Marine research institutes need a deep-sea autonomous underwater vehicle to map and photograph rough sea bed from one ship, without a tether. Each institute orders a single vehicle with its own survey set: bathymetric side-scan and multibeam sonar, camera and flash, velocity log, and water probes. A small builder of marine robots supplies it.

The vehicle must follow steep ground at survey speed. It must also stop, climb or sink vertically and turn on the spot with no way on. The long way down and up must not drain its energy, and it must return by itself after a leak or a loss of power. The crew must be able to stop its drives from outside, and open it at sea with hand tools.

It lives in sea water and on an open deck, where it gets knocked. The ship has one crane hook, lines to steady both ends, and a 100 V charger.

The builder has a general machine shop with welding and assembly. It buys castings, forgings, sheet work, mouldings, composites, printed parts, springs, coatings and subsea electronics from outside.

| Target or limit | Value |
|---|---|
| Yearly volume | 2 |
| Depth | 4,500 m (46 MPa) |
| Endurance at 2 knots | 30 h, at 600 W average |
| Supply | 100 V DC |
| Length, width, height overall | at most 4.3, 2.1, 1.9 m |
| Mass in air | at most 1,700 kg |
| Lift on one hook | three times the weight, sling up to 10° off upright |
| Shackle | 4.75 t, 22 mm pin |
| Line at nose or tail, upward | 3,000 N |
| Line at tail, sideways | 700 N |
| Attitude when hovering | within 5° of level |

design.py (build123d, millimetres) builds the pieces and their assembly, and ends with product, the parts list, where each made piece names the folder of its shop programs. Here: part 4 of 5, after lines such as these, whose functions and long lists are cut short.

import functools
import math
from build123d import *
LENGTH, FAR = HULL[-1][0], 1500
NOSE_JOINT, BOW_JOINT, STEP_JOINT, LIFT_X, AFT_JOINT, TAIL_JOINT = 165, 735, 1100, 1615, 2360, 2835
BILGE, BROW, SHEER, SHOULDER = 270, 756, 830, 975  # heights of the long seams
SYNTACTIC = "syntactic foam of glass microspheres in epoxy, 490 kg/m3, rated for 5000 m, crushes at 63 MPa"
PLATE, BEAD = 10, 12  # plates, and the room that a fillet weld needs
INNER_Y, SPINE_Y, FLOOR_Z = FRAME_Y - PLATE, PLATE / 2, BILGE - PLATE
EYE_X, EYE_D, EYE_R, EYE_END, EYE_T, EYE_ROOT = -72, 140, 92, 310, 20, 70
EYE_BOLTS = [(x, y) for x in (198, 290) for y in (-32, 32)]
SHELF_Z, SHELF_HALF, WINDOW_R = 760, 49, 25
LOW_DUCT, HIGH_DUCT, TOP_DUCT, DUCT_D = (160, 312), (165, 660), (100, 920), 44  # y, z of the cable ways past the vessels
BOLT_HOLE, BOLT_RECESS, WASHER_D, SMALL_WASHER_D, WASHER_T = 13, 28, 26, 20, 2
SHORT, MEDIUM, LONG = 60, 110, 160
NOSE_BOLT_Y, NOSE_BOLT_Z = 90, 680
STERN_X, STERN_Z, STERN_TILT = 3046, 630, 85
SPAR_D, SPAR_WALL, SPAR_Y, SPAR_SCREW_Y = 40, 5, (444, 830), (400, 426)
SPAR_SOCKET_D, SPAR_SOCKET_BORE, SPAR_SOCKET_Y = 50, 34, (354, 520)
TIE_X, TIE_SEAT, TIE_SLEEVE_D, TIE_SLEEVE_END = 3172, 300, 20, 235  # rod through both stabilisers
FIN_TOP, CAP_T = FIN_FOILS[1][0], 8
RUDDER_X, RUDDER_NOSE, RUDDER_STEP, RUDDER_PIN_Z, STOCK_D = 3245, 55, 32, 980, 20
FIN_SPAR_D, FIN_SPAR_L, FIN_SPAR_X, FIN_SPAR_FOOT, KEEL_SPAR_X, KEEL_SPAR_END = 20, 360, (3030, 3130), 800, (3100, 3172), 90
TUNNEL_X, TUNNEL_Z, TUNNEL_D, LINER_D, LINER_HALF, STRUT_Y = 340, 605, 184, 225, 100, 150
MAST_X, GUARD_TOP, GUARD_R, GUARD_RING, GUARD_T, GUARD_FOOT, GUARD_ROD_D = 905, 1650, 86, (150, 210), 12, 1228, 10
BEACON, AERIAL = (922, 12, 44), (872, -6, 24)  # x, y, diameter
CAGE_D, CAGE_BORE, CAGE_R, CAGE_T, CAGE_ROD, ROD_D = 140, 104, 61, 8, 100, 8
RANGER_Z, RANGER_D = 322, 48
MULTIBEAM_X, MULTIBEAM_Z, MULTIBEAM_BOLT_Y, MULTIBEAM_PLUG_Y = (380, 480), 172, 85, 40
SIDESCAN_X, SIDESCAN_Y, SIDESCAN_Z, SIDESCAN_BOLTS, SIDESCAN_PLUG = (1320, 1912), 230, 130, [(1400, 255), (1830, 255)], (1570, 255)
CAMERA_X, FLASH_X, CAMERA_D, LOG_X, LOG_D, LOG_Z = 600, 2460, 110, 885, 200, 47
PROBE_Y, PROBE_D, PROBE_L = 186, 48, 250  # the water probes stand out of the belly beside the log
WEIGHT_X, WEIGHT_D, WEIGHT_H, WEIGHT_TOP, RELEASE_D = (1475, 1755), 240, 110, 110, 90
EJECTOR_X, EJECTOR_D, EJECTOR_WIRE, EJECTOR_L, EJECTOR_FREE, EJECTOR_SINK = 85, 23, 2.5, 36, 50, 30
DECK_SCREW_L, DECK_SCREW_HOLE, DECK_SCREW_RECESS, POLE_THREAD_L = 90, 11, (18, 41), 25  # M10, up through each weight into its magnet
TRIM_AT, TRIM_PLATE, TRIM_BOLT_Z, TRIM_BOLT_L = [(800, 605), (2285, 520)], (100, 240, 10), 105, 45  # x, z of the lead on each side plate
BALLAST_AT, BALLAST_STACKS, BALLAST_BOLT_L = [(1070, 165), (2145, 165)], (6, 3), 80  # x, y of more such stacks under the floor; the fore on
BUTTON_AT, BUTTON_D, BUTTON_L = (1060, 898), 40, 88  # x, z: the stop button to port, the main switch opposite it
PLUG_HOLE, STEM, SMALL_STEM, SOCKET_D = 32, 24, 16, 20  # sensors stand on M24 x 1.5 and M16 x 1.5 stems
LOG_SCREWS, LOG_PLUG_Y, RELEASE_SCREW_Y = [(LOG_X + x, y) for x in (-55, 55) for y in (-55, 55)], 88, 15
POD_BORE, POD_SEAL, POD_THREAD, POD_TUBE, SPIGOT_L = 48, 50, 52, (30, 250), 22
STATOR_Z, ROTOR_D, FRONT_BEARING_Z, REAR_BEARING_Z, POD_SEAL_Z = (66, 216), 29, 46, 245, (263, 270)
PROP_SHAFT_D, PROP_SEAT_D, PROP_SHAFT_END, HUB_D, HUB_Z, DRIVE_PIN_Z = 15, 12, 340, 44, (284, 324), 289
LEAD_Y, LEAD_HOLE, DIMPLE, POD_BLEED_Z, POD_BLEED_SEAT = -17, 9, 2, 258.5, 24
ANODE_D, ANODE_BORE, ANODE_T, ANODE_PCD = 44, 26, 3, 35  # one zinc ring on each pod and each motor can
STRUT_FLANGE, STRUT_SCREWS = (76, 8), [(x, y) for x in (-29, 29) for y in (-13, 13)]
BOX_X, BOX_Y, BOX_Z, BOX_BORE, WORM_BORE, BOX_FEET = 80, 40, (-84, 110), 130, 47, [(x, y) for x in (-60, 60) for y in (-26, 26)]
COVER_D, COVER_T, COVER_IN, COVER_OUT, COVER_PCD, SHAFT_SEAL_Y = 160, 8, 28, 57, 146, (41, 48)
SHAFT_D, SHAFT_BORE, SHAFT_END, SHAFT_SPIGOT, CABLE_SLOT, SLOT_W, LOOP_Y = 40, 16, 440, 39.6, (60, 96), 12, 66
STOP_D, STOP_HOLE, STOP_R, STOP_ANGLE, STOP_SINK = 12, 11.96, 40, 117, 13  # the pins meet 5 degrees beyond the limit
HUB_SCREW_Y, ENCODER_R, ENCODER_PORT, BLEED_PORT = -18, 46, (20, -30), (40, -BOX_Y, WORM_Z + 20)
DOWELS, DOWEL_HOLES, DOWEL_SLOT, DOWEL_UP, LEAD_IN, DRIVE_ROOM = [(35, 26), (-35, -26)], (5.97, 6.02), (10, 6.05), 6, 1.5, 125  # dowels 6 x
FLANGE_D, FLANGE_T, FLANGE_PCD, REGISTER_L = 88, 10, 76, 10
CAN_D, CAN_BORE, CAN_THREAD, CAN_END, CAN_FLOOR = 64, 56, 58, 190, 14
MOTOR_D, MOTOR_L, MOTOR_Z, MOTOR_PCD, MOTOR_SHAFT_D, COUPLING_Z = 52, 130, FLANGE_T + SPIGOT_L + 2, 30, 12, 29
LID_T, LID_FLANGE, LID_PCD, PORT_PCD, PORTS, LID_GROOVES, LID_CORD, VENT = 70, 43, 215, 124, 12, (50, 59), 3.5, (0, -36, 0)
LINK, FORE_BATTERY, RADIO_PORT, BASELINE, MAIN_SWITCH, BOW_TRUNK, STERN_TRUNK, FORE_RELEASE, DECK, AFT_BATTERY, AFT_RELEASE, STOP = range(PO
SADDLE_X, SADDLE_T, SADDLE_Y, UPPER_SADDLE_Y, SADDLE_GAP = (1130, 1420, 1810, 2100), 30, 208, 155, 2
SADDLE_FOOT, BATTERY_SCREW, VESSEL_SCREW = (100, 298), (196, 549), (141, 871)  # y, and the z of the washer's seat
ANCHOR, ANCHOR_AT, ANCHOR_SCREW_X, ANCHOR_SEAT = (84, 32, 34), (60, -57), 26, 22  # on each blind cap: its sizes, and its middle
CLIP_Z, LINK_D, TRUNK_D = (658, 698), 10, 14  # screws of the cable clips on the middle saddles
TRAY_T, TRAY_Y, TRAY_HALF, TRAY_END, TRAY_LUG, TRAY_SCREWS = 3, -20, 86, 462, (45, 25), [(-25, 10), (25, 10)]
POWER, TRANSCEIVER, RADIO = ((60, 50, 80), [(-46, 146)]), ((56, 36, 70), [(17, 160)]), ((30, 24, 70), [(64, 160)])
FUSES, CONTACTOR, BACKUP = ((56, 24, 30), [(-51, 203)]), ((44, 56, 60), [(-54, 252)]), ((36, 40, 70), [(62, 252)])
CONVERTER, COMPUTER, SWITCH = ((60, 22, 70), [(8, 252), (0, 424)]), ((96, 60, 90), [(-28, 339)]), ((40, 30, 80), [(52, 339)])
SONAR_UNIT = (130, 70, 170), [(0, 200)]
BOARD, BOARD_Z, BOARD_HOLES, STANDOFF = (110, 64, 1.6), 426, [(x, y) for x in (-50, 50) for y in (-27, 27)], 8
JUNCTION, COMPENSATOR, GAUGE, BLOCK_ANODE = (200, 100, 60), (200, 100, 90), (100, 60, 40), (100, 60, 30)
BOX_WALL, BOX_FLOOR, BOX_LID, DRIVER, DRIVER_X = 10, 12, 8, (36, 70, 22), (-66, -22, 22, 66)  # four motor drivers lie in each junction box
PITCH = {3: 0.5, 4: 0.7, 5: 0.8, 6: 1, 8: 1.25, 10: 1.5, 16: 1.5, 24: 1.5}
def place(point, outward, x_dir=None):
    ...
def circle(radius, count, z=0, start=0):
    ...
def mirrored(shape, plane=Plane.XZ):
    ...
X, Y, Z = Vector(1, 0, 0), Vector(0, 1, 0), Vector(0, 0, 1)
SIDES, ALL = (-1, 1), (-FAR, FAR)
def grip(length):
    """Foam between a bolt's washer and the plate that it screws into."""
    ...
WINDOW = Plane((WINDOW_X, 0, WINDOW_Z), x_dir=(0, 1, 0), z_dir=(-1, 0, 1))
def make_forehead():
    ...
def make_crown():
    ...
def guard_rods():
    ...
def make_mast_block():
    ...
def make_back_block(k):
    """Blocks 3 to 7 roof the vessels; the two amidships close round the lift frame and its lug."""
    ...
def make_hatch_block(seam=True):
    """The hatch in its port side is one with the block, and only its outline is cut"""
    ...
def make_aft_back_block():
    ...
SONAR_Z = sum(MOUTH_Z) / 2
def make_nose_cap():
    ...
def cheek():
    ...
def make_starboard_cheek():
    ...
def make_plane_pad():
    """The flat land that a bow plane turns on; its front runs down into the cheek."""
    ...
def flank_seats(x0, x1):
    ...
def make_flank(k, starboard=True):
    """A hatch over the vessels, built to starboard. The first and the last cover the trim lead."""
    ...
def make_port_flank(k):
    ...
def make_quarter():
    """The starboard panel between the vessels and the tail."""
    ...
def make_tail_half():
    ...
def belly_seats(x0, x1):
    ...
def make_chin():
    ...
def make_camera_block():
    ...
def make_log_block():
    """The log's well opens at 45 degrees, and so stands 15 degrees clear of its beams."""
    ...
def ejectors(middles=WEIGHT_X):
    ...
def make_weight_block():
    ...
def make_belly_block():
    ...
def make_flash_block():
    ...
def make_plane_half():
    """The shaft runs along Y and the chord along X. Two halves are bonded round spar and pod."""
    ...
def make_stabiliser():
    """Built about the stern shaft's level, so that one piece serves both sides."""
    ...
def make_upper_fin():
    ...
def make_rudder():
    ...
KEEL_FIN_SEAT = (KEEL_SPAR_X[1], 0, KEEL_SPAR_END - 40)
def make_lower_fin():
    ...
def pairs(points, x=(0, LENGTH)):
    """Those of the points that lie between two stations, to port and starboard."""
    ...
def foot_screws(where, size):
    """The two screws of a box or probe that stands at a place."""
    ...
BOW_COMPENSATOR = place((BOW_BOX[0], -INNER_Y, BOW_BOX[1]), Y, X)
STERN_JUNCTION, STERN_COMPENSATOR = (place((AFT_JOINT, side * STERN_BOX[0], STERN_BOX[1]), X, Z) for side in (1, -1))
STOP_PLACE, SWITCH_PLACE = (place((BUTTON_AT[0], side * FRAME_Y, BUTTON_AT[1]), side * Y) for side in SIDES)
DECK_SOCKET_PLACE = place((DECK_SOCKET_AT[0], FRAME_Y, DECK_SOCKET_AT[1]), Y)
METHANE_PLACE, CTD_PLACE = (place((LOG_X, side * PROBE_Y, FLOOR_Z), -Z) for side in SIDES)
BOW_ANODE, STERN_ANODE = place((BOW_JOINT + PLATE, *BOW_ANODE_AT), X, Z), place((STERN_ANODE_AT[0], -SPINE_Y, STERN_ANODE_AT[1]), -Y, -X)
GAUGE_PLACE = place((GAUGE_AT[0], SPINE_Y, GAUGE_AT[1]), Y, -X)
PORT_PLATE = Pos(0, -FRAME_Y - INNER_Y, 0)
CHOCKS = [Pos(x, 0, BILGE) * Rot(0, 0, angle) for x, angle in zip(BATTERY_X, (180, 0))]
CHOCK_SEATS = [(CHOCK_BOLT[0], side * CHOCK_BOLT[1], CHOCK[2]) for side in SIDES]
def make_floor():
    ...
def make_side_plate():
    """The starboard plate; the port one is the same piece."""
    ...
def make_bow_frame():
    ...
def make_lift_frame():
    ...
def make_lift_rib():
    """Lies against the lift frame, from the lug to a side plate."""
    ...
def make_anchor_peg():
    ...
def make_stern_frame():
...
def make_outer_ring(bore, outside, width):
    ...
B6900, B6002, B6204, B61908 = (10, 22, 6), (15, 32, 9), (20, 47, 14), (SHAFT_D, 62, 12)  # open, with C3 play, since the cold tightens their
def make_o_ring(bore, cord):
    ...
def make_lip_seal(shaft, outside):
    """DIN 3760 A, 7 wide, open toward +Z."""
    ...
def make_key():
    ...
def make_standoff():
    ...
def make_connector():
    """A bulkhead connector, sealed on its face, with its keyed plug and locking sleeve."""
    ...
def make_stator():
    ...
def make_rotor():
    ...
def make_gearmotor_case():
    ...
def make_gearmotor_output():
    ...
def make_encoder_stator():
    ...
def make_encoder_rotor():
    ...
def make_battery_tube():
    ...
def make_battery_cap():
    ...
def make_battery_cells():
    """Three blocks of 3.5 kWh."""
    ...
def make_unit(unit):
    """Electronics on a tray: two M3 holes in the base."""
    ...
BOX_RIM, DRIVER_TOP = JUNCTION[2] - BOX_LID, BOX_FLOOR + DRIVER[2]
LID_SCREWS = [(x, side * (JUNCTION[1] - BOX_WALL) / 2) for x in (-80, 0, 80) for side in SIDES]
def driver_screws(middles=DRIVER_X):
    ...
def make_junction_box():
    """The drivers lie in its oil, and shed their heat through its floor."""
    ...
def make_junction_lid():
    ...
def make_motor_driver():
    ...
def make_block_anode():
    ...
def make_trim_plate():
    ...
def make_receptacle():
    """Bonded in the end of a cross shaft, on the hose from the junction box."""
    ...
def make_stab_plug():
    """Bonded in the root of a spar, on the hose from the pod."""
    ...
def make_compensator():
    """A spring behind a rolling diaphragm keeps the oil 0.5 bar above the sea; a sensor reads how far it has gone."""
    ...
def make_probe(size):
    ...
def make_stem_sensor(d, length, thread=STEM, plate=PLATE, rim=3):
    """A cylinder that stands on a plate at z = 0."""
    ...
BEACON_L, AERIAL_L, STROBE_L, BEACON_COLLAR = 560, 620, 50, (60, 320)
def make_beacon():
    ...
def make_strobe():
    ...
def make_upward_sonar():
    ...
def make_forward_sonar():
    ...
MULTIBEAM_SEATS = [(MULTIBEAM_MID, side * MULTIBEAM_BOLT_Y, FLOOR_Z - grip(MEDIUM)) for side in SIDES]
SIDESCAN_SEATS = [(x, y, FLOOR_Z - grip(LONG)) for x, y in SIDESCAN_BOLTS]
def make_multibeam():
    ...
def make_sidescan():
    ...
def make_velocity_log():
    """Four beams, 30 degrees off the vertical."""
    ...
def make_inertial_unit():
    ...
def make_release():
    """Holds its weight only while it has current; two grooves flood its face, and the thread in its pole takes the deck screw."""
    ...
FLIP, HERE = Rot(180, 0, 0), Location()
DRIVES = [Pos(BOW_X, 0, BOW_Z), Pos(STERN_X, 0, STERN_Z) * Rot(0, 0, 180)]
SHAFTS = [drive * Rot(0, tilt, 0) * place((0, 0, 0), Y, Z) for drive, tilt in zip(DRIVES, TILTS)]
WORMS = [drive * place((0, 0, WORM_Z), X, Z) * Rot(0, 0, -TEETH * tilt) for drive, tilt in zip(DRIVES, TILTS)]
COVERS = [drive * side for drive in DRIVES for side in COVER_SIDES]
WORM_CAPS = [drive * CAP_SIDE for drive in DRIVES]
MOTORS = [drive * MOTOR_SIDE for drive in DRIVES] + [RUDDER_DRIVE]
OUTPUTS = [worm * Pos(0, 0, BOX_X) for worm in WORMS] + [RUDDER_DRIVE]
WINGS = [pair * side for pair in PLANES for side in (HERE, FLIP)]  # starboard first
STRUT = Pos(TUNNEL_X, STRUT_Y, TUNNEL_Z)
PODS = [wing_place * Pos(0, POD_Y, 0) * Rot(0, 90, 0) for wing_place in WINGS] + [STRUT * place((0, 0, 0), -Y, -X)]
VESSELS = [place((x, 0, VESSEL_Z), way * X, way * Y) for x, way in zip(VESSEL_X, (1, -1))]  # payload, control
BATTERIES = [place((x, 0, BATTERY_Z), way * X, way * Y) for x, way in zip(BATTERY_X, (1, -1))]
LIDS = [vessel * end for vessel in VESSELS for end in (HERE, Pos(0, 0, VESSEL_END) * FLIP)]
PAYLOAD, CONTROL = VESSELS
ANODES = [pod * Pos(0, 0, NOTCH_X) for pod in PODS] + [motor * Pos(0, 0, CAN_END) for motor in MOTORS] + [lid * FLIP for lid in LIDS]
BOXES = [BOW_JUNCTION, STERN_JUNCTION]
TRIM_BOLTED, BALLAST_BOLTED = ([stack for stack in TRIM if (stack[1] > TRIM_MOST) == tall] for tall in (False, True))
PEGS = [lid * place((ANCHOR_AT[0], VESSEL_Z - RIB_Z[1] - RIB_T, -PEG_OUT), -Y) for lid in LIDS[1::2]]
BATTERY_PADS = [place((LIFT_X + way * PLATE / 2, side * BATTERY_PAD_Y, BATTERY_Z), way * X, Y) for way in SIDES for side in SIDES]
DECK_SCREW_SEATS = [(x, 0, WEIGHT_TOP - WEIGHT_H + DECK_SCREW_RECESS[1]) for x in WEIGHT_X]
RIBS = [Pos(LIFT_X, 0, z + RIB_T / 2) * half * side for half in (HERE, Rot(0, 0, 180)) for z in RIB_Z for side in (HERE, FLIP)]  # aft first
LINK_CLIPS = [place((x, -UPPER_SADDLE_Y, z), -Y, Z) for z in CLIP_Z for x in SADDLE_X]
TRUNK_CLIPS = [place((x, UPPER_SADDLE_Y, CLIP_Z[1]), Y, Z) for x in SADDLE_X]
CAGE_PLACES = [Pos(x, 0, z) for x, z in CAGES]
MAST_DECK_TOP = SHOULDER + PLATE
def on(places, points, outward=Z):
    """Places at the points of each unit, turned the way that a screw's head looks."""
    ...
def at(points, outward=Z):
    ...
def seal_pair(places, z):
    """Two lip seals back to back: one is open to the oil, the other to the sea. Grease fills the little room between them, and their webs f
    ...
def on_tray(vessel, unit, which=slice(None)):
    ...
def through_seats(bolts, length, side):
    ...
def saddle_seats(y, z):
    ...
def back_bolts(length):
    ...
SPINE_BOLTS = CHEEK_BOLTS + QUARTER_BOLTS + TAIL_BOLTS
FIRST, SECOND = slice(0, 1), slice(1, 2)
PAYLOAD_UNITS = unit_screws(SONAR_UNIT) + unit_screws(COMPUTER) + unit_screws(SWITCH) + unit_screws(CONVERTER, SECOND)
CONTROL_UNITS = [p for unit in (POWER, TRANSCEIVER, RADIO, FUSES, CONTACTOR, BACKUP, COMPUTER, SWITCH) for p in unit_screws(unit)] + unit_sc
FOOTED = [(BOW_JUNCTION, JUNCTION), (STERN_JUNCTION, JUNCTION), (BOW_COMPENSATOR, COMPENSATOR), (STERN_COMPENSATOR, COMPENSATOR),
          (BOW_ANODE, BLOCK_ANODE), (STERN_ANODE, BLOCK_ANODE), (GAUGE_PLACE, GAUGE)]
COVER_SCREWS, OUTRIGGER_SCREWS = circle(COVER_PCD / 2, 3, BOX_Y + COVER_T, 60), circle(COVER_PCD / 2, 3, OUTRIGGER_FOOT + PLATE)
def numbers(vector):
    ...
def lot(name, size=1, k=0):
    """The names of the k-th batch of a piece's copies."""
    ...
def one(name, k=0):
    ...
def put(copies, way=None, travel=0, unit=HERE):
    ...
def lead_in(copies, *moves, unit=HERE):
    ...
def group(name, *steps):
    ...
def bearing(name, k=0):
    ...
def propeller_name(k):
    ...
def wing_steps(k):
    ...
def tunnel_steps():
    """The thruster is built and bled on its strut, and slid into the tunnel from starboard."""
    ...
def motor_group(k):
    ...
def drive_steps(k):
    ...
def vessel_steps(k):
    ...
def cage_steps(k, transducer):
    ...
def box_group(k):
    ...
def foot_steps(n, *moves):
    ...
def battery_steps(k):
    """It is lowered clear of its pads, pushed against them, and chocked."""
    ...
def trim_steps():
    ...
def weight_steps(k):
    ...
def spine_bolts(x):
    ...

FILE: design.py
def order():
    flanks, belly = flank_seats(0, LENGTH), belly_seats(0, LENGTH)
    return [
        # Screws in metal are set with thread-locking compound, which also keeps titanium from galling; those in acetal are tightened again at each service.
        # the frame is welded in a jig, under argon; seams that a block lies on are chamfered and dressed flush
        put("Floor-1"), put("Lift frame-1", Z, 20), put("Lift lug-1", X, 60), put(lot("Lift rib", 4), X, 40), put(lot("Lift rib", 4, 1), -X, 40), put(lot("Anchor peg", 2), Z, 20),
        put(["Bow frame-1", "Stern frame-1"], Z, 20), put("Side plate-1", Y, 20), put("Side plate-2", -Y, 20),
        put(lot("Rail", 2), Z, 20), put("Mast deck-1", Z, 20), put("Nose floor-1", -X, 20), put("Nose spine-1", Z, 520), put("Drive seat-1", Y, 120), put("Nose bulkhead-1", -X, 20), put("Nose deck-1", Z, 20),
        put("Tail floor-1", X, 20), put("Tail spine-1", X, 20), put("Tail deck-1", Z, 180), put("Drive seat-2", Y, 120), put("Rudder shelf-1", Z, 150),
        put(["Fin post-1", "Rudder post-1"], Z, 200), put(lot("Fin spar", 2), -Z, 150), put("Tail ring-1", Y, 30),
        put("Nose eye-1", Z, 20), put(lot("Eye screw", 4), Z, 40), lead_in(lot("Duct grommet", 4), X * 80, Z * 700),
        # drives
        *drive_steps(0), *drive_steps(1), put("Drive connector-2", -X, 30), motor_group(2),
        group("rudder drive", put("Rudder head-1"), put("Stock seal-1", -Z, 70), put("Stock seal-2", -Z, 70), put(bearing("Stock bearing"), -Z, 40), put("Bleed screw-8", -Y, 20), put("@motor 2", -Z, 30)),
        lead_in("@rudder drive", -Z * 40, Y * 150), put(lot("Rudder drive screw", 4), -Z, 50), put("Drive connector-3", -Z, 20), put("Rudder stock-1", Z, 120),
        # instruments on the frame, batteries and vessels
        put(lot("Weight release", 2), -Z, 20), put(lot("Release screw", 4), Z, 40), put(["Camera-1", "Flash-1", "Velocity log-1", "CTD probe-1", "Methane probe-1"], -Z, 60),
        lead_in("Inertial unit-1", Z * 20, X * 220, Z * 800), lead_in(lot("Log screw", 4), Z * 210, X * 220, Z * 600),
        box_group(0), box_group(1), *foot_steps(1, X * 70, Y * 300), *foot_steps(3, X * 25, -Y * 300), *foot_steps(5, -Y * 300), *foot_steps(6, Y * 300),
        put(lot("Lower saddle", 4), Z, 600), put(lot("Saddle foot screw", 8), Z, 600),
        *battery_steps(0), *battery_steps(1),
        lead_in("Drive connector-1", X * 20, Z * 100, X * 100, Z * 400), *foot_steps(0, -Y * 30, Z * 150, X * 260, Z * 400), *foot_steps(2, Y * 30, Z * 150, X * 260, Z * 400), *foot_steps(4, X * 60, -Y * 200),
        put(lot("Middle saddle", 4), Z, 400), put(lot("Saddle screw", 8), Z, 500),
        put(lot("Cable clip", 8), -Y, 100), put(lot("Clip screw", 8), -Y, 100), put(lot("Trunk clip", 4), Y, 100), put(lot("Clip screw", 4, 2), Y, 100), *vessel_steps(0), *vessel_steps(1),
        put(lot("Upper saddle", 4), Z, 140), put(lot("Saddle screw", 8, 1), Z, 180),
        put("Stop switch-1", -Y, 50), put(["Main switch-1", "Deck socket-1"], Y, 50), *trim_steps(), *tunnel_steps(),
        # With the frame still bare, all cables and hoses are laid, the oil is filled under vacuum and bled, and the stop is tested.
        # nose
        put("Ranging sonar-1", -X, 60), put("Nose cap-1", -X, 150), put(lot("Nose bolt", 2), -X, 200), put("Forward sonar-1", -X, 200), *[lead_in(screw, X * 90, Y * side * 200) for screw, side in zip(lot("Sonar screw", 2), SIDES)],
        put("Starboard cheek-1", Y, 450), put("Port cheek-1", -Y, 450), *spine_bolts((0, BOW_JOINT)), put("Starboard pad-1", Y, 200), put("Port pad-1", -Y, 200),
        # belly, flanks and back
        put(["Chin-1", "Camera block-1", "Log block-1", "Weight block-1", "Belly block-1", "Flash block-1"], -Z, 260), put(lot("Belly bolt", len(belly)), -Z, 280),
        put(lot("Multibeam post", 2) + lot("Side-scan post", 4), -Z, 260),
        put(["Multibeam sonar-1", "Starboard side-scan array-1", "Port side-scan array-1"], -Z, 180), put(lot("Multibeam bolt", 2) + lot("Side-scan bolt", 4), -Z, 260),
        *[step for k, (side, way) in enumerate((("Starboard", Y), ("Port", -Y))) for step in (
            put([f"{side} flank {letter}-1" for letter in "ABCD"], way, 100), put(lot("Flank bolt", len(flanks), k), way, 160), put([f"{side} quarter-1", f"{side} tail half-1"], way, 450))],
        *spine_bolts((AFT_JOINT, LENGTH)),
        put(["Forehead-1", "Crown-1", "Mast block-1", *[f"Back block {letter}-1" for letter in "ABCDE"], "Aft back block-1"], Z, 600),
        put(lot("Long back bolt", 14) + lot("Medium back bolt", 2) + lot("Short back bolt", 2), Z, 450),
        put("Upward sonar-1", Z, 90, WINDOW.location), *cage_steps(0, "Modem transducer-1"), *cage_steps(1, "Baseline transducer-1"),
        put(["Beacon-1", "Strobe-1"], Z, 380), put("Aerial-1", Z, 380), put(lot("Guard rod", 6), Z, 100), put("Guard ring-1", Z, 10), put(lot("Guard screw", 6), Z, 30),
        # tail and planes; each plane comes with its pod filled and bled, and its plug mates as it slides on
        put("Tie sleeve-1", Y, 200), put("Tie sleeve-2", -Y, 200), put("Tie rod-1", Y, 600), put("Stabiliser-1", Y, 400), put("Stabiliser-2", -Y, 400), put("Tie nut-1", Y, 80), put("Tie nut-2", -Y, 80),
        put("Lower fin-1", -Z, 350), put(one("Belly bolt", len(belly)), -Z, 120), put("Upper fin-1", Z, 420), put("Rudder-1", Z, 500), put("Rudder pin-1", Y, 60), put("Fin cap-1", Z, 20), put(lot("Fin cap screw", 2), Z, 30),
        *[step for k in range(4) for step in wing_steps(k)],
        # Each weight is jacked up, and its deck screw draws it on to the pole against the springs, with the power off.
        # Before a dive, in the cradle, with the magnets on and a slip strap under each weight, each screw is eased a turn to prove that its weight holds, and is then taken out.
        *weight_steps(0), *weight_steps(1),
    ]


PROPELLERS = ["bow starboard propeller", "bow port propeller", "stern starboard propeller", "stern port propeller", "tunnel propeller"]
DECK_SCREWS = ["fore deck screw", "aft deck screw"]


def pod_fixed(k):
    return [*[one(name, k) for name in ("Pod head", "Pod tube", "Pod cap", "Pod lock screw", "Hose sleeve", "Bleed screw", "Anode", "Thruster stator", "Front bearing outer", "Rear bearing outer")],
            *[copy for name in ("Pod O-ring", "Propeller seal", "Anode screw") for copy in lot(name, 2, k)]]


def bodies():
    found = {"frame": ["Floor-1"]}
    for k, end in enumerate(("bow", "stern")):
        found[end + " planes"] = [*[one(name, k) for name in ("Cross shaft", "Wheel key", "Worm wheel", "Hub screw", "Stop pin", "Encoder rotor")], *lot("Spar screw", 8, k),
                                  *[c for name in ("Shaft bearing inner", "Slot liner", "Shaft receptacle", "Thruster plug", "Spar", "Spar socket", "Plane face", "Plane back") for c in lot(name, 2, k)], *pod_fixed(2 * k), *pod_fixed(2 * k + 1)]
        found[end + " worm"] = [one("Worm", k), one("Tilt gearmotor output", k), *lot("Worm bearing inner", 2, k)]
    found["rudder"] = ["Rudder-1", "Rudder stock-1", "Rudder pin-1", "Stock bearing inner-1", "Rudder gearmotor output-1"]
    for k, name in enumerate(PROPELLERS):
        found[name] = [propeller_name(k), *[one(n, k) for n in ("Hub sleeve", "Propeller shaft", "Thruster rotor", "Front bearing inner", "Rear bearing inner", "Drive pin", "Propeller nut")]]
    return found | {name: [one("Deck screw", k)] for k, name in enumerate(DECK_SCREWS)}


def joins():
    welds = [("Floor-1", "Lift frame-1"), ("Lift frame-1", "Lift lug-1"), ("Floor-1", "Bow frame-1"), ("Floor-1", "Stern frame-1"),
             *[(rib, other) for k, rib in enumerate(lot("Lift rib", 8)) for other in ("Lift frame-1", "Lift lug-1", one("Side plate", (k + k // 4) % 2))],
             *[(plate, other) for plate in lot("Side plate", 2) for other in ("Floor-1", "Bow frame-1", "Lift frame-1", "Stern frame-1", "Mast deck-1")], *zip(lot("Side plate", 2), lot("Rail", 2)),
             ("Nose floor-1", "Floor-1"), *[("Nose spine-1", other) for other in ("Nose floor-1", "Bow frame-1", "Nose bulkhead-1", "Nose deck-1", "Drive seat-1")],
             ("Nose bulkhead-1", "Nose floor-1"), ("Nose bulkhead-1", "Nose deck-1"), ("Nose deck-1", "Bow frame-1"), ("Tail floor-1", "Floor-1"),
             *[("Tail spine-1", other) for other in ("Tail floor-1", "Stern frame-1", "Tail deck-1", "Drive seat-2", "Rudder shelf-1", "Tail ring-1", "Fin post-1", "Rudder post-1", *lot("Fin spar", 2))],
             *[("Tail deck-1", rail) for rail in lot("Rail", 2)], *zip(lot("Outrigger", 4), lot("Outrigger flange", 4)), *[(rod, one("Cage seat", k)) for k in (0, 1) for rod in lot("Cage rod", 6, k)],
             *[("Tail deck-1", post) for post in ("Fin post-1", "Rudder post-1")], *zip(lot("Spar socket", 4), lot("Spar", 4)), ("Anchor peg-1", "Lift rib-8"), ("Anchor peg-2", "Lift rib-4")]
    glued = [*zip(lot("Thruster stator", 5), lot("Pod tube", 5)), *zip(lot("Thruster rotor", 5), lot("Propeller shaft", 5)), *zip(lot("Pod head", 5), lot("Spar", 4) + ["Strut-1"]),
             *zip(lot("Encoder rotor", 2), lot("Worm wheel", 2)), *zip(lot("Plane face", 4), lot("Plane back", 4)), *[pair for half in ("Plane face", "Plane back") for pair in zip(lot(half, 4), lot("Spar", 4))],
             ("Starboard pad-1", "Starboard cheek-1"), ("Port pad-1", "Port cheek-1"), *zip(lot("Thruster plug", 4), lot("Spar", 4)),
             ("Upward sonar-1", "Forehead-1"), ("Cage seat-1", "Crown-1"), ("Cage seat-2", "Aft back block-1"),
             *[(rod, "Mast block-1") for rod in lot("Guard rod", 6)], ("Rudder-1", "Rudder stock-1"), *zip(lot("Hose sleeve", 5), lot("Pod head", 5)), ("Strut grommet-1", "Strut-1"),
             *[(rubber, "Lift frame-1") for rubber in lot("Duct grommet", 4) + lot("Battery pad", 4)], *zip(lot("Leak probe", 2), lot("Tray", 2)),
             *zip(lot("Water probe", 2), lot("Junction box", 2)), *[(one("Hub sleeve", k), propeller_name(k)) for k in range(5)],
             *[(one(name, k), one(seat, k // 2)) for name, seat in (("Slot liner", "Cross shaft"), ("Shaft receptacle", "Cross shaft"), ("Heat strip", "Tray"), ("Worm bearing outer", "Tilt housing")) for k in range(4)]]
    pressed = [*zip(lot("Stop pin", 2), lot("Worm wheel", 2)), *[(pin, one("Tilt cover", 2 * k + 1)) for k in (0, 1) for pin in lot("Cover pin", 2, k)], ("Rudder pin-1", "Rudder stock-1"),
               *[(seal, one(seat, k)) for name, seat, count in (("Propeller seal", "Pod cap", 5), ("Shaft seal", "Tilt cover", 4), ("Stock seal", "Rudder head", 1)) for k in range(count) for seal in lot(name, 2, k)]]
    pressed += [*zip(lot("Front bearing outer", 5), lot("Pod head", 5)), *zip(lot("Rear bearing inner", 5), lot("Propeller shaft", 5)),
                *zip(lot("Shaft bearing outer", 4), lot("Tilt cover", 4)), ("Stock bearing inner-1", "Rudder stock-1"),
                *[(one(name, k), one(seat, k // 2)) for name, seat in (("Worm bearing inner", "Worm"), ("Seat dowel", "Drive seat")) for k in range(4)]]
    clamped = [(one(vessel, k // 2), one(saddle, k)) for vessel, saddle in (("Battery housing", "Middle saddle"), ("Vessel tube", "Upper saddle")) for k in range(4)]
    snapped, held = zip(lot("Shaft bush", 4), lot("Outrigger", 4)), zip(lot("Drop weight", 2), lot("Weight release", 2))
    return [[a, b, kind] for kind, found in (("weld", welds), ("glue", glued), ("press", pressed), ("clamp", clamped), ("snap", snapped), ("magnet", held)) for a, b in found]


if __name__ == "__main__":
    foam = {
        "Nose cap": make_nose_cap(), "Forehead": make_forehead(), "Crown": make_crown(), "Mast block": make_mast_block(), "Aft back block": make_aft_back_block(),
        **{f"Back block {letter}": make_hatch_block() if letter == "C" else make_back_block(k) for k, letter in enumerate("ABCDE", 3)},
        "Starboard cheek": make_starboard_cheek(), "Port cheek": mirrored(cheek()), "Starboard pad": make_plane_pad(), "Port pad": mirrored(make_plane_pad()),
        **{f"Starboard flank {letter}": make_flank(k) for k, letter in enumerate("ABCD")}, **{f"Port flank {letter}": make_port_flank(k) for k, letter in enumerate("ABCD")},
        "Starboard quarter": make_quarter(), "Port quarter": mirrored(make_quarter()), "Starboard tail half": make_tail_half(), "Port tail half": mirrored(make_tail_half()),
        "Chin": make_chin(), "Camera block": make_camera_block(), "Log block": make_log_block(), "Weight block": make_weight_block(), "Belly block": make_belly_block(), "Flash block": make_flash_block(),
    }
    foils = {"Plane face": make_plane_half(), "Plane back": mirrored(make_plane_half(), Plane.XY), "Stabiliser": make_stabiliser(),
             "Upper fin": make_upper_fin(), "Rudder": make_rudder(), "Lower fin": make_lower_fin()}
    side_plate, rail, lift_rib, drive_seat = make_side_plate(), make_rail(), make_lift_rib(), make_drive_seat()
    fin_spar, spar, spar_socket, receptacle, stab_plug = make_fin_spar(), make_spar(), make_spar_socket(), make_receptacle(), make_stab_plug()
    pod_head, pod_tube, pod_cap, propeller_shaft, stator, rotor = make_pod_head(), make_pod_tube(), make_pod_cap(), make_propeller_shaft(), make_stator(), make_rotor()
    right_propeller, left_propeller = make_propeller(), make_left_propeller()
    housing, cover, wheel, worm, worm_cap, cross_shaft = make_tilt_housing(), make_tilt_cover(), make_worm_wheel(), make_worm(), make_worm_cap(), make_cross_shaft()
    adapter, can, gearmotor, output = make_motor_adapter(), make_motor_can(), make_gearmotor_case(), make_gearmotor_output()
    outrigger, outrigger_flange, pillar, bush, key = make_outrigger(), make_outrigger_flange(), make_pillar(), make_shaft_bush(), make_key()
    vessel_tube, blind_cap, connector_cap, tray, connector = make_vessel_tube(), make_blind_cap(), make_connector_cap(), make_tray(), make_connector()
    lower_saddle, middle_saddle, upper_saddle = make_lower_saddle(), make_middle_saddle(), make_upper_saddle()
    guard_rod, cage_rod, cage_seat, cage_ring, weight = make_guard_rod(), make_cage_rod(), make_cage_seat(), make_cage_ring(), make_drop_weight()
    motor_driver, standoff, sidescan, trim_plate, ejector = make_motor_driver(), make_standoff(), make_sidescan(), make_trim_plate(), make_ejector_spring()
    anode, slot_liner, heat_strip, leak_probe = make_anode(), make_slot_liner(), make_heat_strip(), make_leak_probe()
    anchor_peg, anchor, chock, battery_pad, water_probe = make_anchor_peg(), make_vessel_anchor(), make_battery_chock(), make_battery_pad(), make_water_probe()
    hub_sleeve, sidescan_post, multibeam_post = make_hub_sleeve(), make_sidescan_post(), make_multibeam_post()

    assembly = Compound(children=[
        make_floor(),  # Floor-1
        *[p * side_plate for p in (HERE, PORT_PLATE)],  # Side plate
        make_bow_frame(),  # Bow frame-1
        make_lift_frame(),  # Lift frame-1
        *[p * lift_rib for p in RIBS],  # Lift rib
        *[p * anchor_peg for p in PEGS],  # Anchor peg
        make_stern_frame(),  # Stern frame-1
        *[p * rail for p in (HERE, Pos(0, 0, 2 * SHEER + PLATE) * FLIP)],  # Rail
        make_lift_lug(),  # Lift lug-1
        make_mast_deck(),  # Mast deck-1
        make_nose_floor(),  # Nose floor-1
        make_nose_spine(),  # Nose spine-1
        make_nose_bulkhead(),  # Nose bulkhead-1
        make_nose_deck(),  # Nose deck-1
        make_tail_floor(),  # Tail floor-1
        make_tail_spine(),  # Tail spine-1
        make_tail_deck(),  # Tail deck-1
        *[p * drive_seat for p in DRIVES],  # Drive seat
        Pos(RUDDER_X, 0, SHELF_Z) * make_rudder_shelf(),  # Rudder shelf-1
        *[Pos(x, 0, KEEL_SPAR_END) * fin_spar for x in KEEL_SPAR_X],  # Fin spar
        Pos(FIN_SPAR_X[0], 0, FIN_SPAR_FOOT) * make_fin_post(),  # Fin post-1
        Pos(FIN_SPAR_X[1], 0, FIN_SPAR_FOOT) * make_rudder_post(),  # Rudder post-1
        make_tail_ring(),  # Tail ring-1
        make_nose_eye(),  # Nose eye-1
        *[p * make_screw(10, 30) for p in at([(x, y, BROW + PLATE + EYE_T) for x, y in EYE_BOLTS])],  # Eye screw

        foam["Nose cap"],  # Nose cap-1
        foam["Forehead"],  # Forehead-1
        foam["Crown"],  # Crown-1
        foam["Mast block"],  # Mast block-1
        foam["Back block A"],  # Back block A-1
        foam["Back block B"],  # Back block B-1
        foam["Back block C"],  # Back block C-1
        foam["Back block D"],  # Back block D-1
        foam["Back block E"],  # Back block E-1
        foam["Aft back block"],  # Aft back block-1
        foam["Starboard cheek"],  # Starboard cheek-1
        foam["Port cheek"],  # Port cheek-1
        foam["Starboard pad"],  # Starboard pad-1
        foam["Port pad"],  # Port pad-1
        foam["Starboard flank A"],  # Starboard flank A-1
        foam["Starboard flank B"],  # Starboard flank B-1
        foam["Starboard flank C"],  # Starboard flank C-1
        foam["Starboard flank D"],  # Starboard flank D-1
        foam["Port flank A"],  # Port flank A-1
        foam["Port flank B"],  # Port flank B-1
        foam["Port flank C"],  # Port flank C-1
        foam["Port flank D"],  # Port flank D-1
        foam["Starboard quarter"],  # Starboard quarter-1
        foam["Port quarter"],  # Port quarter-1
        foam["Starboard tail half"],  # Starboard tail half-1
        foam["Port tail half"],  # Port tail half-1
        foam["Chin"],  # Chin-1
        foam["Camera block"],  # Camera block-1
        foam["Log block"],  # Log block-1
        foam["Weight block"],  # Weight block-1
        foam["Belly block"],  # Belly block-1
        foam["Flash block"],  # Flash block-1
        *[p * make_hull_bolt(LONG) for p in back_bolts(LONG)],  # Long back bolt
        *[p * make_hull_bolt(MEDIUM) for p in back_bolts(MEDIUM)],  # Medium back bolt
        *[p * make_hull_bolt(SHORT) for p in back_bolts(SHORT)],  # Short back bolt
        *[p * make_hull_bolt(SHORT) for side in (1, -1) for p in at([(x, side * y, z) for x, y, z in flank_seats(0, LENGTH)], side * Y)],  # Flank bolt
        *[p * make_hull_bolt(SHORT) for p in at(belly_seats(0, LENGTH) + [KEEL_FIN_SEAT], -Z)],  # Belly bolt
        *[p * make_hull_bolt(SHORT) for p in at([(NOSE_JOINT - grip(SHORT), side * NOSE_BOLT_Y, NOSE_BOLT_Z) for side in SIDES], -X)],  # Nose bolt
        *[p * make_hull_bolt(MEDIUM) for p in through_seats(SPINE_BOLTS, MEDIUM, -1)],  # Spine bolt
        *[p * make_hull_bolt(SHORT) for p in through_seats(SPINE_BOLTS, SHORT, -1)],  # Stub bolt
        *[p * make_flange_nut() for length in (MEDIUM, SHORT) for p in through_seats(SPINE_BOLTS, length, 1)],  # Spine nut
        place((TUNNEL_X, 0, TUNNEL_Z), Y) * make_tunnel_liner(),  # Tunnel liner-1

        *[Pos(0, 0, STERN_Z) * side * foils["Stabiliser"] for side in (HERE, FLIP)],  # Stabiliser
        *[place((TIE_X, 0, STERN_Z), side * Y) * make_tie_sleeve() for side in (1, -1)],  # Tie sleeve
        place((TIE_X, TIE_SEAT + 20, STERN_Z), Y) * make_pin(10, -2 * TIE_SEAT - 40, 0),  # Tie rod-1
        *[place((TIE_X, side * TIE_SEAT, STERN_Z), side * Y) * make_flange_nut() for side in (1, -1)],  # Tie nut
        foils["Upper fin"],  # Upper fin-1
        foils["Lower fin"],  # Lower fin-1
        foils["Rudder"],  # Rudder-1
        make_fin_cap(),  # Fin cap-1
        *[Pos(x, 0, FIN_TOP) * make_countersunk_screw(20) for x in FIN_SPAR_X],  # Fin cap screw
        Pos(RUDDER_X, 0, 0) * make_rudder_stock(),  # Rudder stock-1
        place((RUDDER_X, -20, RUDDER_PIN_Z), Y) * make_pin(6, 0, 40),  # Rudder pin-1
        RUDDER_DRIVE * make_rudder_head(),  # Rudder head-1
        RUDDER_DRIVE * Pos(0, 0, RUDDER_BEARING_Z) * make_outer_ring(*B6204),  # Stock bearing outer-1
        RUDDER_DRIVE * Pos(0, 0, RUDDER_BEARING_Z) * make_inner_ring(*B6204),  # Stock bearing inner-1
        *[p * make_lip_seal(STOCK_D, 35) for p in seal_pair([RUDDER_DRIVE], RUDDER_SEAL_Z)],  # Stock seal
        *[p * make_screw(6, 40) for p in on([RUDDER_DRIVE], circle(FLANGE_PCD / 2, 4, FLANGE_T, 45))],  # Rudder drive screw

        *[p * foils["Plane face"] for p in WINGS],  # Plane face
        *[p * foils["Plane back"] for p in WINGS],  # Plane back
        *[p * spar for p in WINGS],  # Spar
        *[p * place((0, 0, 0), Y, Z) * spar_socket for p in WINGS],  # Spar socket
        *[p * make_countersunk_screw(16) for unit in WINGS for side in (1, -1) for p in on([unit], [(0, y, side * SPAR_SOCKET_D / 2) for y in SPAR_SCREW_Y], side * Z)],  # Spar screw
        *[p * receptacle for p in on(WINGS, [(0, SHAFT_END, 0)], Y)],  # Shaft receptacle
        *[p * stab_plug for p in on(WINGS, [(0, SPAR_Y[0], 0)], Y)],  # Thruster plug
        STRUT * make_strut(),  # Strut-1
        *[p * make_screw(6, 16) for p in on([STRUT], [(x, y, STRUT_TOP + STRUT_FLANGE[1]) for x, y in STRUT_SCREWS])],  # Strut screw
        *[p * pod_head for p in PODS],  # Pod head
        *[p * pod_tube for p in PODS],  # Pod tube
        *[p * pod_cap for p in PODS],  # Pod cap
        *[p * make_pin(6, -20, 0) for p in on(PODS, [(0, 0, DIMPLE - SPAR_D / 2 - 20)], -Z)],  # Pod lock screw
        *[p * make_o_ring(POD_SEAL - 4, 2.5) for p in on(PODS, [(0, 0, POD_TUBE[0] + SPIGOT_GROOVE + 1.75), (0, 0, POD_TUBE[1] - SPIGOT_GROOVE - 1.75)])],  # Pod O-ring
        *[p * make_sleeve(LEAD_HOLE - 0.1, 7.1, 37) for p in on(PODS, [(0, LEAD_Y, POD_TUBE[0] + SPIGOT_L - 37)])],  # Hose sleeve
        *[p * make_sealing_screw(5, 8, 9.5, 2.8, 3) for p in on(PODS, [(POD_BLEED_SEAT, 0, POD_BLEED_Z)], X) + on(DRIVES, [BLEED_PORT], -Y) + on([RUDDER_DRIVE], [RUDDER_BLEED], Y)],  # Bleed screw
        *[p * anode for p in ANODES],  # Anode
        *[p * make_countersunk_screw(8, 3) for p in on(ANODES, anode_screws(ANODE_T))],  # Anode screw
        *[p * stator for p in PODS],  # Thruster stator
        *[p * rotor for p in PODS],  # Thruster rotor
        *[p * propeller_shaft for p in PODS],  # Propeller shaft
        *[p * Pos(0, 0, FRONT_BEARING_Z) * make_outer_ring(*B6900) for p in PODS],  # Front bearing outer
        *[p * Pos(0, 0, FRONT_BEARING_Z) * make_inner_ring(*B6900) for p in PODS],  # Front bearing inner
        *[p * Pos(0, 0, REAR_BEARING_Z) * make_outer_ring(*B6002) for p in PODS],  # Rear bearing outer
        *[p * Pos(0, 0, REAR_BEARING_Z) * make_inner_ring(*B6002) for p in PODS],  # Rear bearing inner

        *[p * make_lip_seal(PROP_SHAFT_D, 26) for p in seal_pair(PODS, POD_SEAL_Z)],  # Propeller seal
        *[p * make_pin(4, 0, 24) for p in on(PODS, [(-12, 0, DRIVE_PIN_Z)], X)],  # Drive pin
        *[p * right_propeller for p in PODS[0:4:2]],  # Right-hand propeller
        *[p * left_propeller for p in PODS[1:4:2]],  # Left-hand propeller
        PODS[4] * make_tunnel_propeller(),  # Tunnel propeller-1
        *[p * hub_sleeve for p in PODS],  # Hub sleeve
        *[p * Pos(0, 0, HUB_Z[1]) * make_flange_nut() for p in PODS],  # Propeller nut

        *[p * housing for p in DRIVES],  # Tilt housing
        *[p * make_screw(8, 25) for p in on(DRIVES, [(x, y, BOX_Z[0] - PLATE) for x, y in BOX_FEET], -Z)],  # Seat screw
        *[p * make_pin(6, 0, PLATE + DOWEL_UP) for p in on(DRIVES, [(x, y, BOX_Z[0] - PLATE) for x, y in DOWELS])],  # Seat dowel
        *[p * cross_shaft for p in SHAFTS],  # Cross shaft
        *[p * key for p in SHAFTS],  # Wheel key
        *[p * wheel for p in SHAFTS],  # Worm wheel
        *[p * make_pin(6, -10, 0) for p in on(SHAFTS, [(0, SHAFT_D / 2 + 10, HUB_SCREW_Y)], Y)],  # Hub screw
        *[p * Pos(-STOP_R, 0, 2 - COVER_IN) * make_pin(STOP_D, 0, 32) for p in SHAFTS],  # Stop pin
        *[p * make_pin(STOP_D, 0, 24) for p in on(COVERS[1::2], stop_holes(COVER_IN + STOP_SINK), -Z)],  # Cover pin
        *[p * Pos(0, 0, side * sum(CABLE_SLOT) / 2) * slot_liner for p in SHAFTS for side in SIDES],  # Slot liner
        *[p * make_encoder_rotor() for p in SHAFTS],  # Encoder rotor
        *[p * make_encoder_stator() for p in COVERS[::2]],  # Encoder stator
        *[p * make_screw(6, 16) for p in on(COVERS[::2], encoder_holes(COVER_IN - 6), -Z)],  # Encoder screw
        *[p * cover for p in COVERS],  # Tilt cover
        *[p * Pos(0, 0, COVER_IN + 6) * make_o_ring(125, 3) for p in COVERS],  # Cover O-ring
        *[p * Pos(0, 0, COVER_IN) * make_outer_ring(*B61908) for p in COVERS],  # Shaft bearing outer
        *[p * Pos(0, 0, COVER_IN) * make_inner_ring(*B61908) for p in COVERS],  # Shaft bearing inner
        *[p * make_lip_seal(SHAFT_D, 55) for p in seal_pair(COVERS, SHAFT_SEAL_Y)],  # Shaft seal
        *[p * make_screw(6, 16) for p in on(COVERS, COVER_SCREWS)],  # Cover screw
        *[p * pillar for p in on(COVERS, circle(COVER_PCD / 2, 3, BOX_Y + COVER_T))],  # Outrigger pillar
        *[p * outrigger_flange for p in COVERS],  # Outrigger flange
        *[p * outrigger for p in COVERS],  # Outrigger
        *[p * bush for p in COVERS],  # Shaft bush
        *[p * make_screw(6, 50) for p in on(COVERS, OUTRIGGER_SCREWS)],  # Outrigger screw
        *[p * worm for p in WORMS],  # Worm
        *[p * make_outer_ring(*B6204) for p in on(WORMS, [(0, 0, WORM_BEARING), (0, 0, -WORM_BEARING - 14)])],  # Worm bearing outer
        *[p * make_inner_ring(*B6204) for p in on(WORMS, [(0, 0, WORM_BEARING), (0, 0, -WORM_BEARING - 14)])],  # Worm bearing inner
        *[p * worm_cap for p in WORM_CAPS],  # Worm cap
        *[p * make_screw(6, 16) for p in on(WORM_CAPS, circle(FLANGE_PCD / 2, 4, COVER_T, 45))],  # Worm cap screw
        *[p * adapter for p in MOTORS],  # Motor adapter
        *[p * Pos(0, 0, -1.5 * REGISTER_GROOVE) * make_o_ring(WORM_BORE - 4, 2.5) for p in MOTORS + WORM_CAPS],  # Register O-ring
        *[p * make_screw(6, 20) for p in on(MOTORS[:2], circle(FLANGE_PCD / 2, 4, FLANGE_T, 45))],  # Adapter screw
        *[p * gearmotor for p in MOTORS[:2]],  # Tilt gearmotor
        *[p * output for p in OUTPUTS[:2]],  # Tilt gearmotor output
        MOTORS[2] * gearmotor,  # Rudder gearmotor-1
        OUTPUTS[2] * output,  # Rudder gearmotor output-1
        *[p * make_screw(4, 16) for p in on(MOTORS, circle(MOTOR_PCD / 2, 4, MOTOR_Z - 8), -Z)],  # Gearmotor screw
        *[p * Pos(0, 0, FLANGE_T + SPIGOT_GROOVE + 1.75) * make_o_ring(CAN_BORE - 4, 2.5) for p in MOTORS],  # Can O-ring
        *[p * can for p in MOTORS],  # Motor can
        *[p * connector for p in on(MOTORS, [(0, 0, CAN_END)]) + [drive * ENCODER_SOCKET for drive in DRIVES]],  # Drive connector

        *[Pos(x, 0, 0) * lower_saddle for x in SADDLE_X],  # Lower saddle
        *[Pos(x, 0, 0) * middle_saddle for x in SADDLE_X],  # Middle saddle
        *[Pos(x, 0, 0) * upper_saddle for x in SADDLE_X],  # Upper saddle
        *[p * make_hull_bolt(40, SMALL_WASHER_D) for p in saddle_seats(*SADDLE_FOOT)],  # Saddle foot screw
        *[p * make_hull_bolt(MEDIUM, SMALL_WASHER_D) for seat in (BATTERY_SCREW, VESSEL_SCREW) for p in saddle_seats(*seat)],  # Saddle screw
        *[p * make_p_clip(LINK_D) for p in LINK_CLIPS],  # Cable clip
        *[p * make_p_clip(TRUNK_D) for p in TRUNK_CLIPS],  # Trunk clip
        *[p * make_screw(5, 16) for p in on(LINK_CLIPS + TRUNK_CLIPS, [(0, 0, CLIP_LEG)])],  # Clip screw
        *[p * make_grommet(DUCT_D) for p in at([(LIFT_X + PLATE / 2, side * y, z) for y, z in (LOW_DUCT, TOP_DUCT) for side in SIDES], X)],  # Duct grommet
        STRUT * Pos(0, 0, STRUT_TOP + STRUT_FLANGE[1]) * make_grommet(SPAR_D - 2 * SPAR_WALL),  # Strut grommet-1
        *[p * make_battery_tube() for p in BATTERIES],  # Battery housing
        *[p * make_battery_cells() for p in BATTERIES],  # Battery cells
        *[p * make_battery_cap() for p in BATTERIES],  # Battery cap
        *[p * battery_pad for p in BATTERY_PADS],  # Battery pad
        *[p * chock for p in CHOCKS],  # Battery chock
        *[p * make_hull_bolt(SHORT) for p in on(CHOCKS, CHOCK_SEATS)],  # Chock bolt
        *[p * Pos(0, 0, LID_FLANGE) * vessel_tube for p in VESSELS],  # Vessel tube
        *[p * connector_cap for p in LIDS[::2]],  # Connector cap
        *[p * blind_cap for p in LIDS[1::2]],  # Blind cap
        *[p * anchor for p in LIDS[1::2]],  # Vessel anchor
        *[p * make_hull_bolt(40, SMALL_WASHER_D) for p in on(LIDS[1::2], anchor_screws(-ANCHOR_SEAT), -Z)],  # Anchor screw
        *[p * make_o_ring(175, LID_CORD) for p in on(LIDS, [(0, 0, z + (LID_CORD + 1) / 2) for z in LID_GROOVES])],  # Vessel O-ring
        *[p * make_screw(6, 55) for p in on(LIDS, circle(LID_PCD / 2, 4), -Z)],  # Vessel screw
        *[p * connector for p in on([PAYLOAD], ports(), -Z) + on([CONTROL], ports()[:RADIO_PORT] + ports()[RADIO_PORT + 1:], -Z)],  # Vessel connector
        CONTROL * place(ports()[RADIO_PORT], -Z) * connector,  # Aerial connector-1
        *[p * make_sealing_screw(SMALL_STEM, 14, 22, 8, 8) for p in on(VESSELS, [VENT], -Z)],  # Vent plug
        *[p * tray for p in VESSELS],  # Tray
        *[p * side * heat_strip for p in VESSELS for side in (HERE, Pos(0, 0, TRAY_NECK + 8 + TRAY_END) * Rot(0, 180, 0))],  # Heat strip
        *[p * leak_probe for p in VESSELS],  # Leak probe
        *[p * make_screw(6, 12) for p in on(VESSELS, [(x, y, LID_T + TRAY_T) for x, y in TRAY_SCREWS])],  # Tray screw
        *[p * make_unit(SONAR_UNIT) for p in on_tray(PAYLOAD, SONAR_UNIT)],  # Sonar processor
        *[p * make_unit(COMPUTER) for vessel in VESSELS for p in on_tray(vessel, COMPUTER)],  # Computer
        *[p * make_unit(SWITCH) for vessel in VESSELS for p in on_tray(vessel, SWITCH)],  # Network hub
        *[p * make_unit(CONVERTER) for p in on_tray(PAYLOAD, CONVERTER, SECOND) + on_tray(CONTROL, CONVERTER, FIRST)],  # Converter
        *[p * make_unit(POWER) for p in on_tray(CONTROL, POWER)],  # Power module
        *[p * make_unit(TRANSCEIVER) for p in on_tray(CONTROL, TRANSCEIVER)],  # Baseline transceiver
        *[p * make_unit(RADIO) for p in on_tray(CONTROL, RADIO)],  # Radio
        *[p * make_unit(FUSES) for p in on_tray(CONTROL, FUSES)],  # Trunk fuses
        *[p * make_unit(CONTACTOR) for p in on_tray(CONTROL, CONTACTOR)],  # Contactor
        *[p * make_unit(BACKUP) for p in on_tray(CONTROL, BACKUP)],  # Backup battery
        *[p * make_screw(3, 8) for p in on([PAYLOAD], PAYLOAD_UNITS, -Y) + on([CONTROL], CONTROL_UNITS, -Y)],  # Unit screw
        *[p * standoff for p in on([CONTROL * BOARD_PLACE], [(x, y, -STANDOFF) for x, y in BOARD_HOLES])],  # Standoff
        CONTROL * BOARD_PLACE * make_safety_board(),  # Safety board-1
        *[p * make_screw(3, 6) for p in on([CONTROL * BOARD_PLACE], [(x, y, BOARD[2]) for x, y in BOARD_HOLES])],  # Board screw

        *[p * make_junction_box() for p in BOXES],  # Junction box
        *[p * motor_driver for p in on(BOXES, [(x, 0, BOX_FLOOR) for x in DRIVER_X])],  # Motor driver
        *[p * make_screw(3, 30) for p in on(BOXES, [(x, y, DRIVER_TOP) for x, y in driver_screws()])],  # Driver screw
        *[p * water_probe for p in BOXES],  # Water probe
        *[p * make_junction_lid() for p in BOXES],  # Junction lid
        *[p * make_screw(4, 16) for p in on(BOXES, [(x, y, JUNCTION[2]) for x, y in LID_SCREWS])],  # Lid screw
        *[p * make_compensator() for p in (BOW_COMPENSATOR, STERN_COMPENSATOR)],  # Compensator
        *[p * make_block_anode() for p in (BOW_ANODE, STERN_ANODE)],  # Block anode
        CTD_PLACE * make_stem_sensor(PROBE_D, PROBE_L, SMALL_STEM),  # CTD probe-1
        METHANE_PLACE * make_stem_sensor(PROBE_D, PROBE_L, SMALL_STEM),  # Methane probe-1
        GAUGE_PLACE * make_probe(GAUGE),  # Depth gauge-1
        STOP_PLACE * make_stem_sensor(BUTTON_D, BUTTON_L, rim=6),  # Stop switch-1
        SWITCH_PLACE * make_stem_sensor(BUTTON_D, BUTTON_L),  # Main switch-1
        DECK_SOCKET_PLACE * make_stem_sensor(BUTTON_D, 60),  # Deck socket-1
        *[p * make_screw(6, 16) for unit in FOOTED for p in foot_screws(*unit)],  # Foot screw
        Pos(LOG_X, 0, 0) * make_velocity_log(),  # Velocity log-1
        Pos(LOG_X, 0, BILGE) * make_inertial_unit(),  # Inertial unit-1
        *[p * make_screw(8, 35) for p in at([(x, y, BILGE + PLATE) for x, y in LOG_SCREWS])],  # Log screw
        make_forward_sonar(),  # Forward sonar-1
        *[p * make_screw(10, 80) for p in at([(NOSE_JOINT + PLATE, side * NOSE_BOLT_Y, SONAR_Z) for side in SIDES], X)],  # Sonar screw
        place((NOSE_JOINT, 0, RANGER_Z), -X) * make_stem_sensor(RANGER_D, 122),  # Ranging sonar-1
        WINDOW.location * make_upward_sonar(),  # Upward sonar-1
        make_multibeam(),  # Multibeam sonar-1
        *[p * make_hull_bolt(MEDIUM) for p in at(MULTIBEAM_SEATS, -Z)],  # Multibeam bolt
        *[Pos(x, y, MULTIBEAM_Z) * multibeam_post for x, y, _ in MULTIBEAM_SEATS],  # Multibeam post
        sidescan,  # Starboard side-scan array-1
        mirrored(sidescan),  # Port side-scan array-1
        *[p * make_hull_bolt(LONG) for p in at([(x, side * y, z) for side in (1, -1) for x, y, z in SIDESCAN_SEATS], -Z)],  # Side-scan bolt
        *[Pos(x, y, SIDESCAN_Z) * sidescan_post for x, y in pairs(SIDESCAN_BOLTS)],  # Side-scan post
        place((CAMERA_X, 0, FLOOR_Z), -Z) * make_stem_sensor(CAMERA_D, 205, rim=12),  # Camera-1
        place((FLASH_X, 0, FLOOR_Z), -Z) * make_stem_sensor(CAMERA_D, 145, rim=12),  # Flash-1
        *[Pos(x, 0, 0) * Rot(0, 0, angle) * make_release() for x, angle in zip(WEIGHT_X, (0, 180))],  # Weight release
        *[p * make_screw(6, 20) for p in at([(x, side * RELEASE_SCREW_Y, BILGE) for x in WEIGHT_X for side in SIDES])],  # Release screw
        *[Pos(x, 0, WEIGHT_TOP) * weight for x in WEIGHT_X],  # Drop weight
        *[Pos(x, 0, WEIGHT_TOP - EJECTOR_SINK) * ejector for x in ejectors()],  # Ejector spring
        *[p * make_screw(10, DECK_SCREW_L) for p in at(DECK_SCREW_SEATS, -Z)],  # Deck screw
        *[unit * Pos(0, 0, k * TRIM_PLATE[2]) * trim_plate for unit, count in TRIM_BOLTED + BALLAST_BOLTED for k in range(count)],  # Trim plate
        *[unit * Pos(0, side * TRIM_BOLT_Z, count * TRIM_PLATE[2]) * make_hull_bolt(TRIM_BOLT_L) for unit, count in TRIM_BOLTED for side in SIDES],  # Trim bolt
        *[unit * Pos(0, side * TRIM_BOLT_Z, count * TRIM_PLATE[2]) * make_hull_bolt(BALLAST_BOLT_L) for unit, count in BALLAST_BOLTED for side in SIDES],  # Ballast bolt
        Pos(*BEACON[:2], MAST_DECK_TOP) * make_beacon(),  # Beacon-1
        Pos(*BEACON[:2], MAST_DECK_TOP) * make_strobe(),  # Strobe-1
        Pos(*AERIAL[:2], MAST_DECK_TOP) * make_stem_sensor(AERIAL[2], AERIAL_L, SMALL_STEM, rim=8),  # Aerial-1
        *[p * guard_rod for p in at(guard_rods())],  # Guard rod
        Pos(MAST_X, 0, GUARD_TOP - GUARD_T) * make_guard_ring(),  # Guard ring-1
        *[p * make_screw(4, 20) for p in at([(x, y, GUARD_TOP) for x, y, _ in guard_rods()])],  # Guard screw
        *[p * cage_seat for p in CAGE_PLACES],  # Cage seat
        *[p * cage_rod for p in on(CAGE_PLACES, circle(CAGE_R, 6))],  # Cage rod
        *[p * Pos(0, 0, CAGE_T + CAGE_ROD) * cage_ring for p in CAGE_PLACES],  # Cage ring
        *[p * make_screw(4, 16) for p in on(CAGE_PLACES, circle(CAGE_R, 6, 2 * CAGE_T + CAGE_ROD))],  # Cage screw
        CAGE_PLACES[0] * Pos(0, 0, CAGE_T) * make_stem_sensor(96, 92, plate=CAGE_T, rim=14),  # Modem transducer-1
        CAGE_PLACES[1] * Pos(0, 0, CAGE_T) * make_stem_sensor(96, 92, plate=CAGE_T, rim=14),  # Baseline transducer-1
    ])

    TITANIUM, ALUMINIUM, STAINLESS = "titanium grade 2", "aluminium 6061-T6", "stainless steel 316"
    YELLOW, ORANGE, BLACK = "#f5cf0c paint", "#f24e16 paint", "black plastic"

    def made(material, finish, *names, **more):
        return {name: {"folder": name.lower().replace(" ", "_").replace("-", "_"), "material": material, "finish": finish, **more} for name in names}

    def bought(what, *names, **more):
        return {name: {"bought": what, **more} for name in names}

    def unit(what, material, finish, grams, *names, threads=()):
        return bought(what, *names, material=material, finish=finish, grams=grams, **({"threads": list(threads)} if threads else {}))

    def thread(male, d, start, way, length, pitch=None):
        return {"male": male, "d": d, "pitch": pitch or PITCH[d], "from": numbers(Vector(start)), "to": numbers(Vector(start) + way * length)}

    def hull_bolts(length, *names, washer=WASHER_D):
        return unit(f"socket screw M10 x {length} with captive washer {washer}, A4", STAINLESS, "stainless steel", round(20 + 0.62 * length), *names, threads=[thread(True, 10, (0, 0, WASHER_T - length), Z, 32)])

    def stem_unit(what, material, finish, grams, name, d=STEM, plate=PLATE):
        return unit(what, material, finish, grams, name, threads=[thread(True, d, (0, 0, 0), -Z, plate)])

    def tray_unit(what, finish, grams, name, size):
        return unit(what, ALUMINIUM, finish, grams, name, threads=[thread(False, 3, (0, 0, side * (size[0][2] / 2 - 8)), Y, 8) for side in SIDES])

    def spigot_thread(d, shoulder, way=1):
        return thread(True, d, (0, 0, shoulder + 2 * way), Z * way, 7, 1)

    # With that grade the vehicle weighs 1,490 kg. With both weights it is 34 kg heavy in water, without the fore one it hovers, with none it is 34 kg light.
    # The trim lead sets that, and the level, in steps of 2.4 kg over a range of 48 kg.
    pieces = made("foam", YELLOW, *foam, grade=SYNTACTIC) | made("foam", ORANGE, "Plane face", "Plane back", "Upper fin", "Rudder", grade=SYNTACTIC)
    # The fixed fins that take the knocks on deck are of polyethylene, which neither floats nor sinks.
    pieces |= made("HDPE", ORANGE.replace("paint", "plastic"), "Stabiliser", "Lower fin")
    pieces |= made(TITANIUM, "titanium", "Floor", "Side plate", "Bow frame", "Lift frame", "Lift rib", "Stern frame", "Rail", "Lift lug", "Mast deck", "Nose floor", "Nose spine", "Nose bulkhead", "Nose deck", "Tail floor",
                   "Tail spine", "Tail deck", "Drive seat", "Rudder shelf", "Fin spar", "Fin post", "Rudder post", "Tail ring", "Nose eye", "Spar", "Strut", "Cross shaft", "Rudder stock", "Tie sleeve", "Outrigger", "Outrigger flange",
                   "Outrigger pillar", "Spar socket", "Anchor peg", "Side-scan post", "Multibeam post", "Guard rod", "Cage seat", "Cage rod") | made(TITANIUM, "stainless steel", "Cage ring")
    pieces |= made(STAINLESS, "stainless steel", "Hub sleeve") | made("acetal (POM)", "white plastic", "Battery chock", "Vessel anchor")
    pieces |= made(ALUMINIUM, "black anodised", "Tilt housing", "Tilt cover", "Worm cap", "Rudder head", "Vessel tube", "Connector cap", "Blind cap")
    pieces |= made(ALUMINIUM, "black anodised", "Pod head", threads=[spigot_thread(POD_THREAD, POD_TUBE[0])])
    pieces |= made(ALUMINIUM, "black anodised", "Pod cap", threads=[spigot_thread(POD_THREAD, POD_TUBE[1], -1)])
    pieces |= made(ALUMINIUM, "black anodised", "Pod tube", threads=[thread(False, POD_THREAD, (0, 0, z), Z * way, 10, 1) for z, way in zip(POD_TUBE, (1, -1))])
    pieces |= made(ALUMINIUM, "black anodised", "Motor adapter", threads=[spigot_thread(CAN_THREAD, FLANGE_T)])
    pieces |= made(ALUMINIUM, "black anodised", "Motor can", threads=[thread(False, CAN_THREAD, (0, 0, FLANGE_T), Z, 10, 1)])
    pieces |= made(STAINLESS, "chrome", "Propeller shaft") | made("case-hardening steel 16MnCr5", "steel", "Worm") | made("stainless steel 304", "stainless steel", "Ejector spring") | made("aluminium 5052-H32", "aluminium", "Tray")
    pieces |= made("PA12", BLACK, "Right-hand propeller", "Left-hand propeller", "Tunnel propeller") | made("HDPE", BLACK, "Tunnel liner") | made("acetal (POM)", "white plastic", "Lower saddle", "Middle saddle", "Upper saddle")
    pieces |= made("acetal (POM)", "white plastic", "Shaft bush", "Guard ring") | made("acetal (POM)", "#f24e16 plastic", "Fin cap") | made("mild steel S235", "dark grey paint", "Drop weight") | made("FR4", "green plastic", "Safety board")
    for size, names in {"M3x6": ["Board screw"], "M3x8": ["Unit screw"], "M3x30": ["Driver screw"], "M4x16": ["Gearmotor screw", "Cage screw", "Lid screw"], "M4x20": ["Guard screw"], "M5x16": ["Clip screw"], "M6x12": ["Tray screw"],
                        "M6x16": ["Strut screw", "Encoder screw", "Cover screw", "Worm cap screw", "Foot screw"], "M6x20": ["Adapter screw", "Release screw"], "M6x55": ["Vessel screw"], "M6x40": ["Rudder drive screw"],
                        "M6x50": ["Outrigger screw"], "M8x25": ["Seat screw"], "M8x35": ["Log screw"], "M10x30": ["Eye screw"], "M10x80": ["Sonar screw"], f"M10x{DECK_SCREW_L}": ["Deck screw"]}.items():
        pieces |= bought("ISO4762 " + size, *names, material=STAINLESS, finish="stainless steel")
    for what, name in (("ISO10642 M3x8", "Anode screw"), ("ISO10642 M6x16", "Spar screw"), ("ISO10642 M6x20", "Fin cap screw"), ("ISO4026 M6x20", "Pod lock screw"), ("ISO4026 M6x10", "Hub screw"), ("ISO2338 4x24", "Drive pin"), ("ISO2338 6x40", "Rudder pin"),
                       ("ISO2338 12x32", "Stop pin"), ("ISO2338 12x24", "Cover pin"), ("ISO2338 6x16", "Seat dowel"), (f"ROD M10x{2 * TIE_SEAT + 40}", "Tie rod")):
        pieces |= bought(what, name, material=STAINLESS, finish="stainless steel")
    for what, name in (("ORING 46x2.5", "Pod O-ring"), ("ORING 43x2.5", "Register O-ring"), ("ORING 52x2.5", "Can O-ring"), ("ORING 125x3", "Cover O-ring"), ("ORING 175x3.5", "Vessel O-ring")):
        pieces |= bought(what, name, material="rubber NBR")
    for what, name in (("BEARING 6900", "Front bearing"), ("BEARING 6002", "Rear bearing"), ("BEARING 6204", "Worm bearing"), ("BEARING 6204", "Stock bearing")):
        pieces |= bought(what, name + " outer", name + " inner")
    pieces |= unit("ball bearing 61908, 40 x 62 x 12", "bearing steel 100Cr6", "steel", 70, "Shaft bearing outer") | unit("ball bearing 61908, 40 x 62 x 12", "bearing steel 100Cr6", "steel", 42, "Shaft bearing inner")
    for size, grams, name in (("15 x 26", 5.5, "Propeller seal"), ("20 x 35", 9, "Stock seal"), ("40 x 55", 15, "Shaft seal")):
        pieces |= unit(f"rotary shaft seal {size} x 7, type A, nbr, with stainless spring and case", "rubber", "black rubber", grams, name)
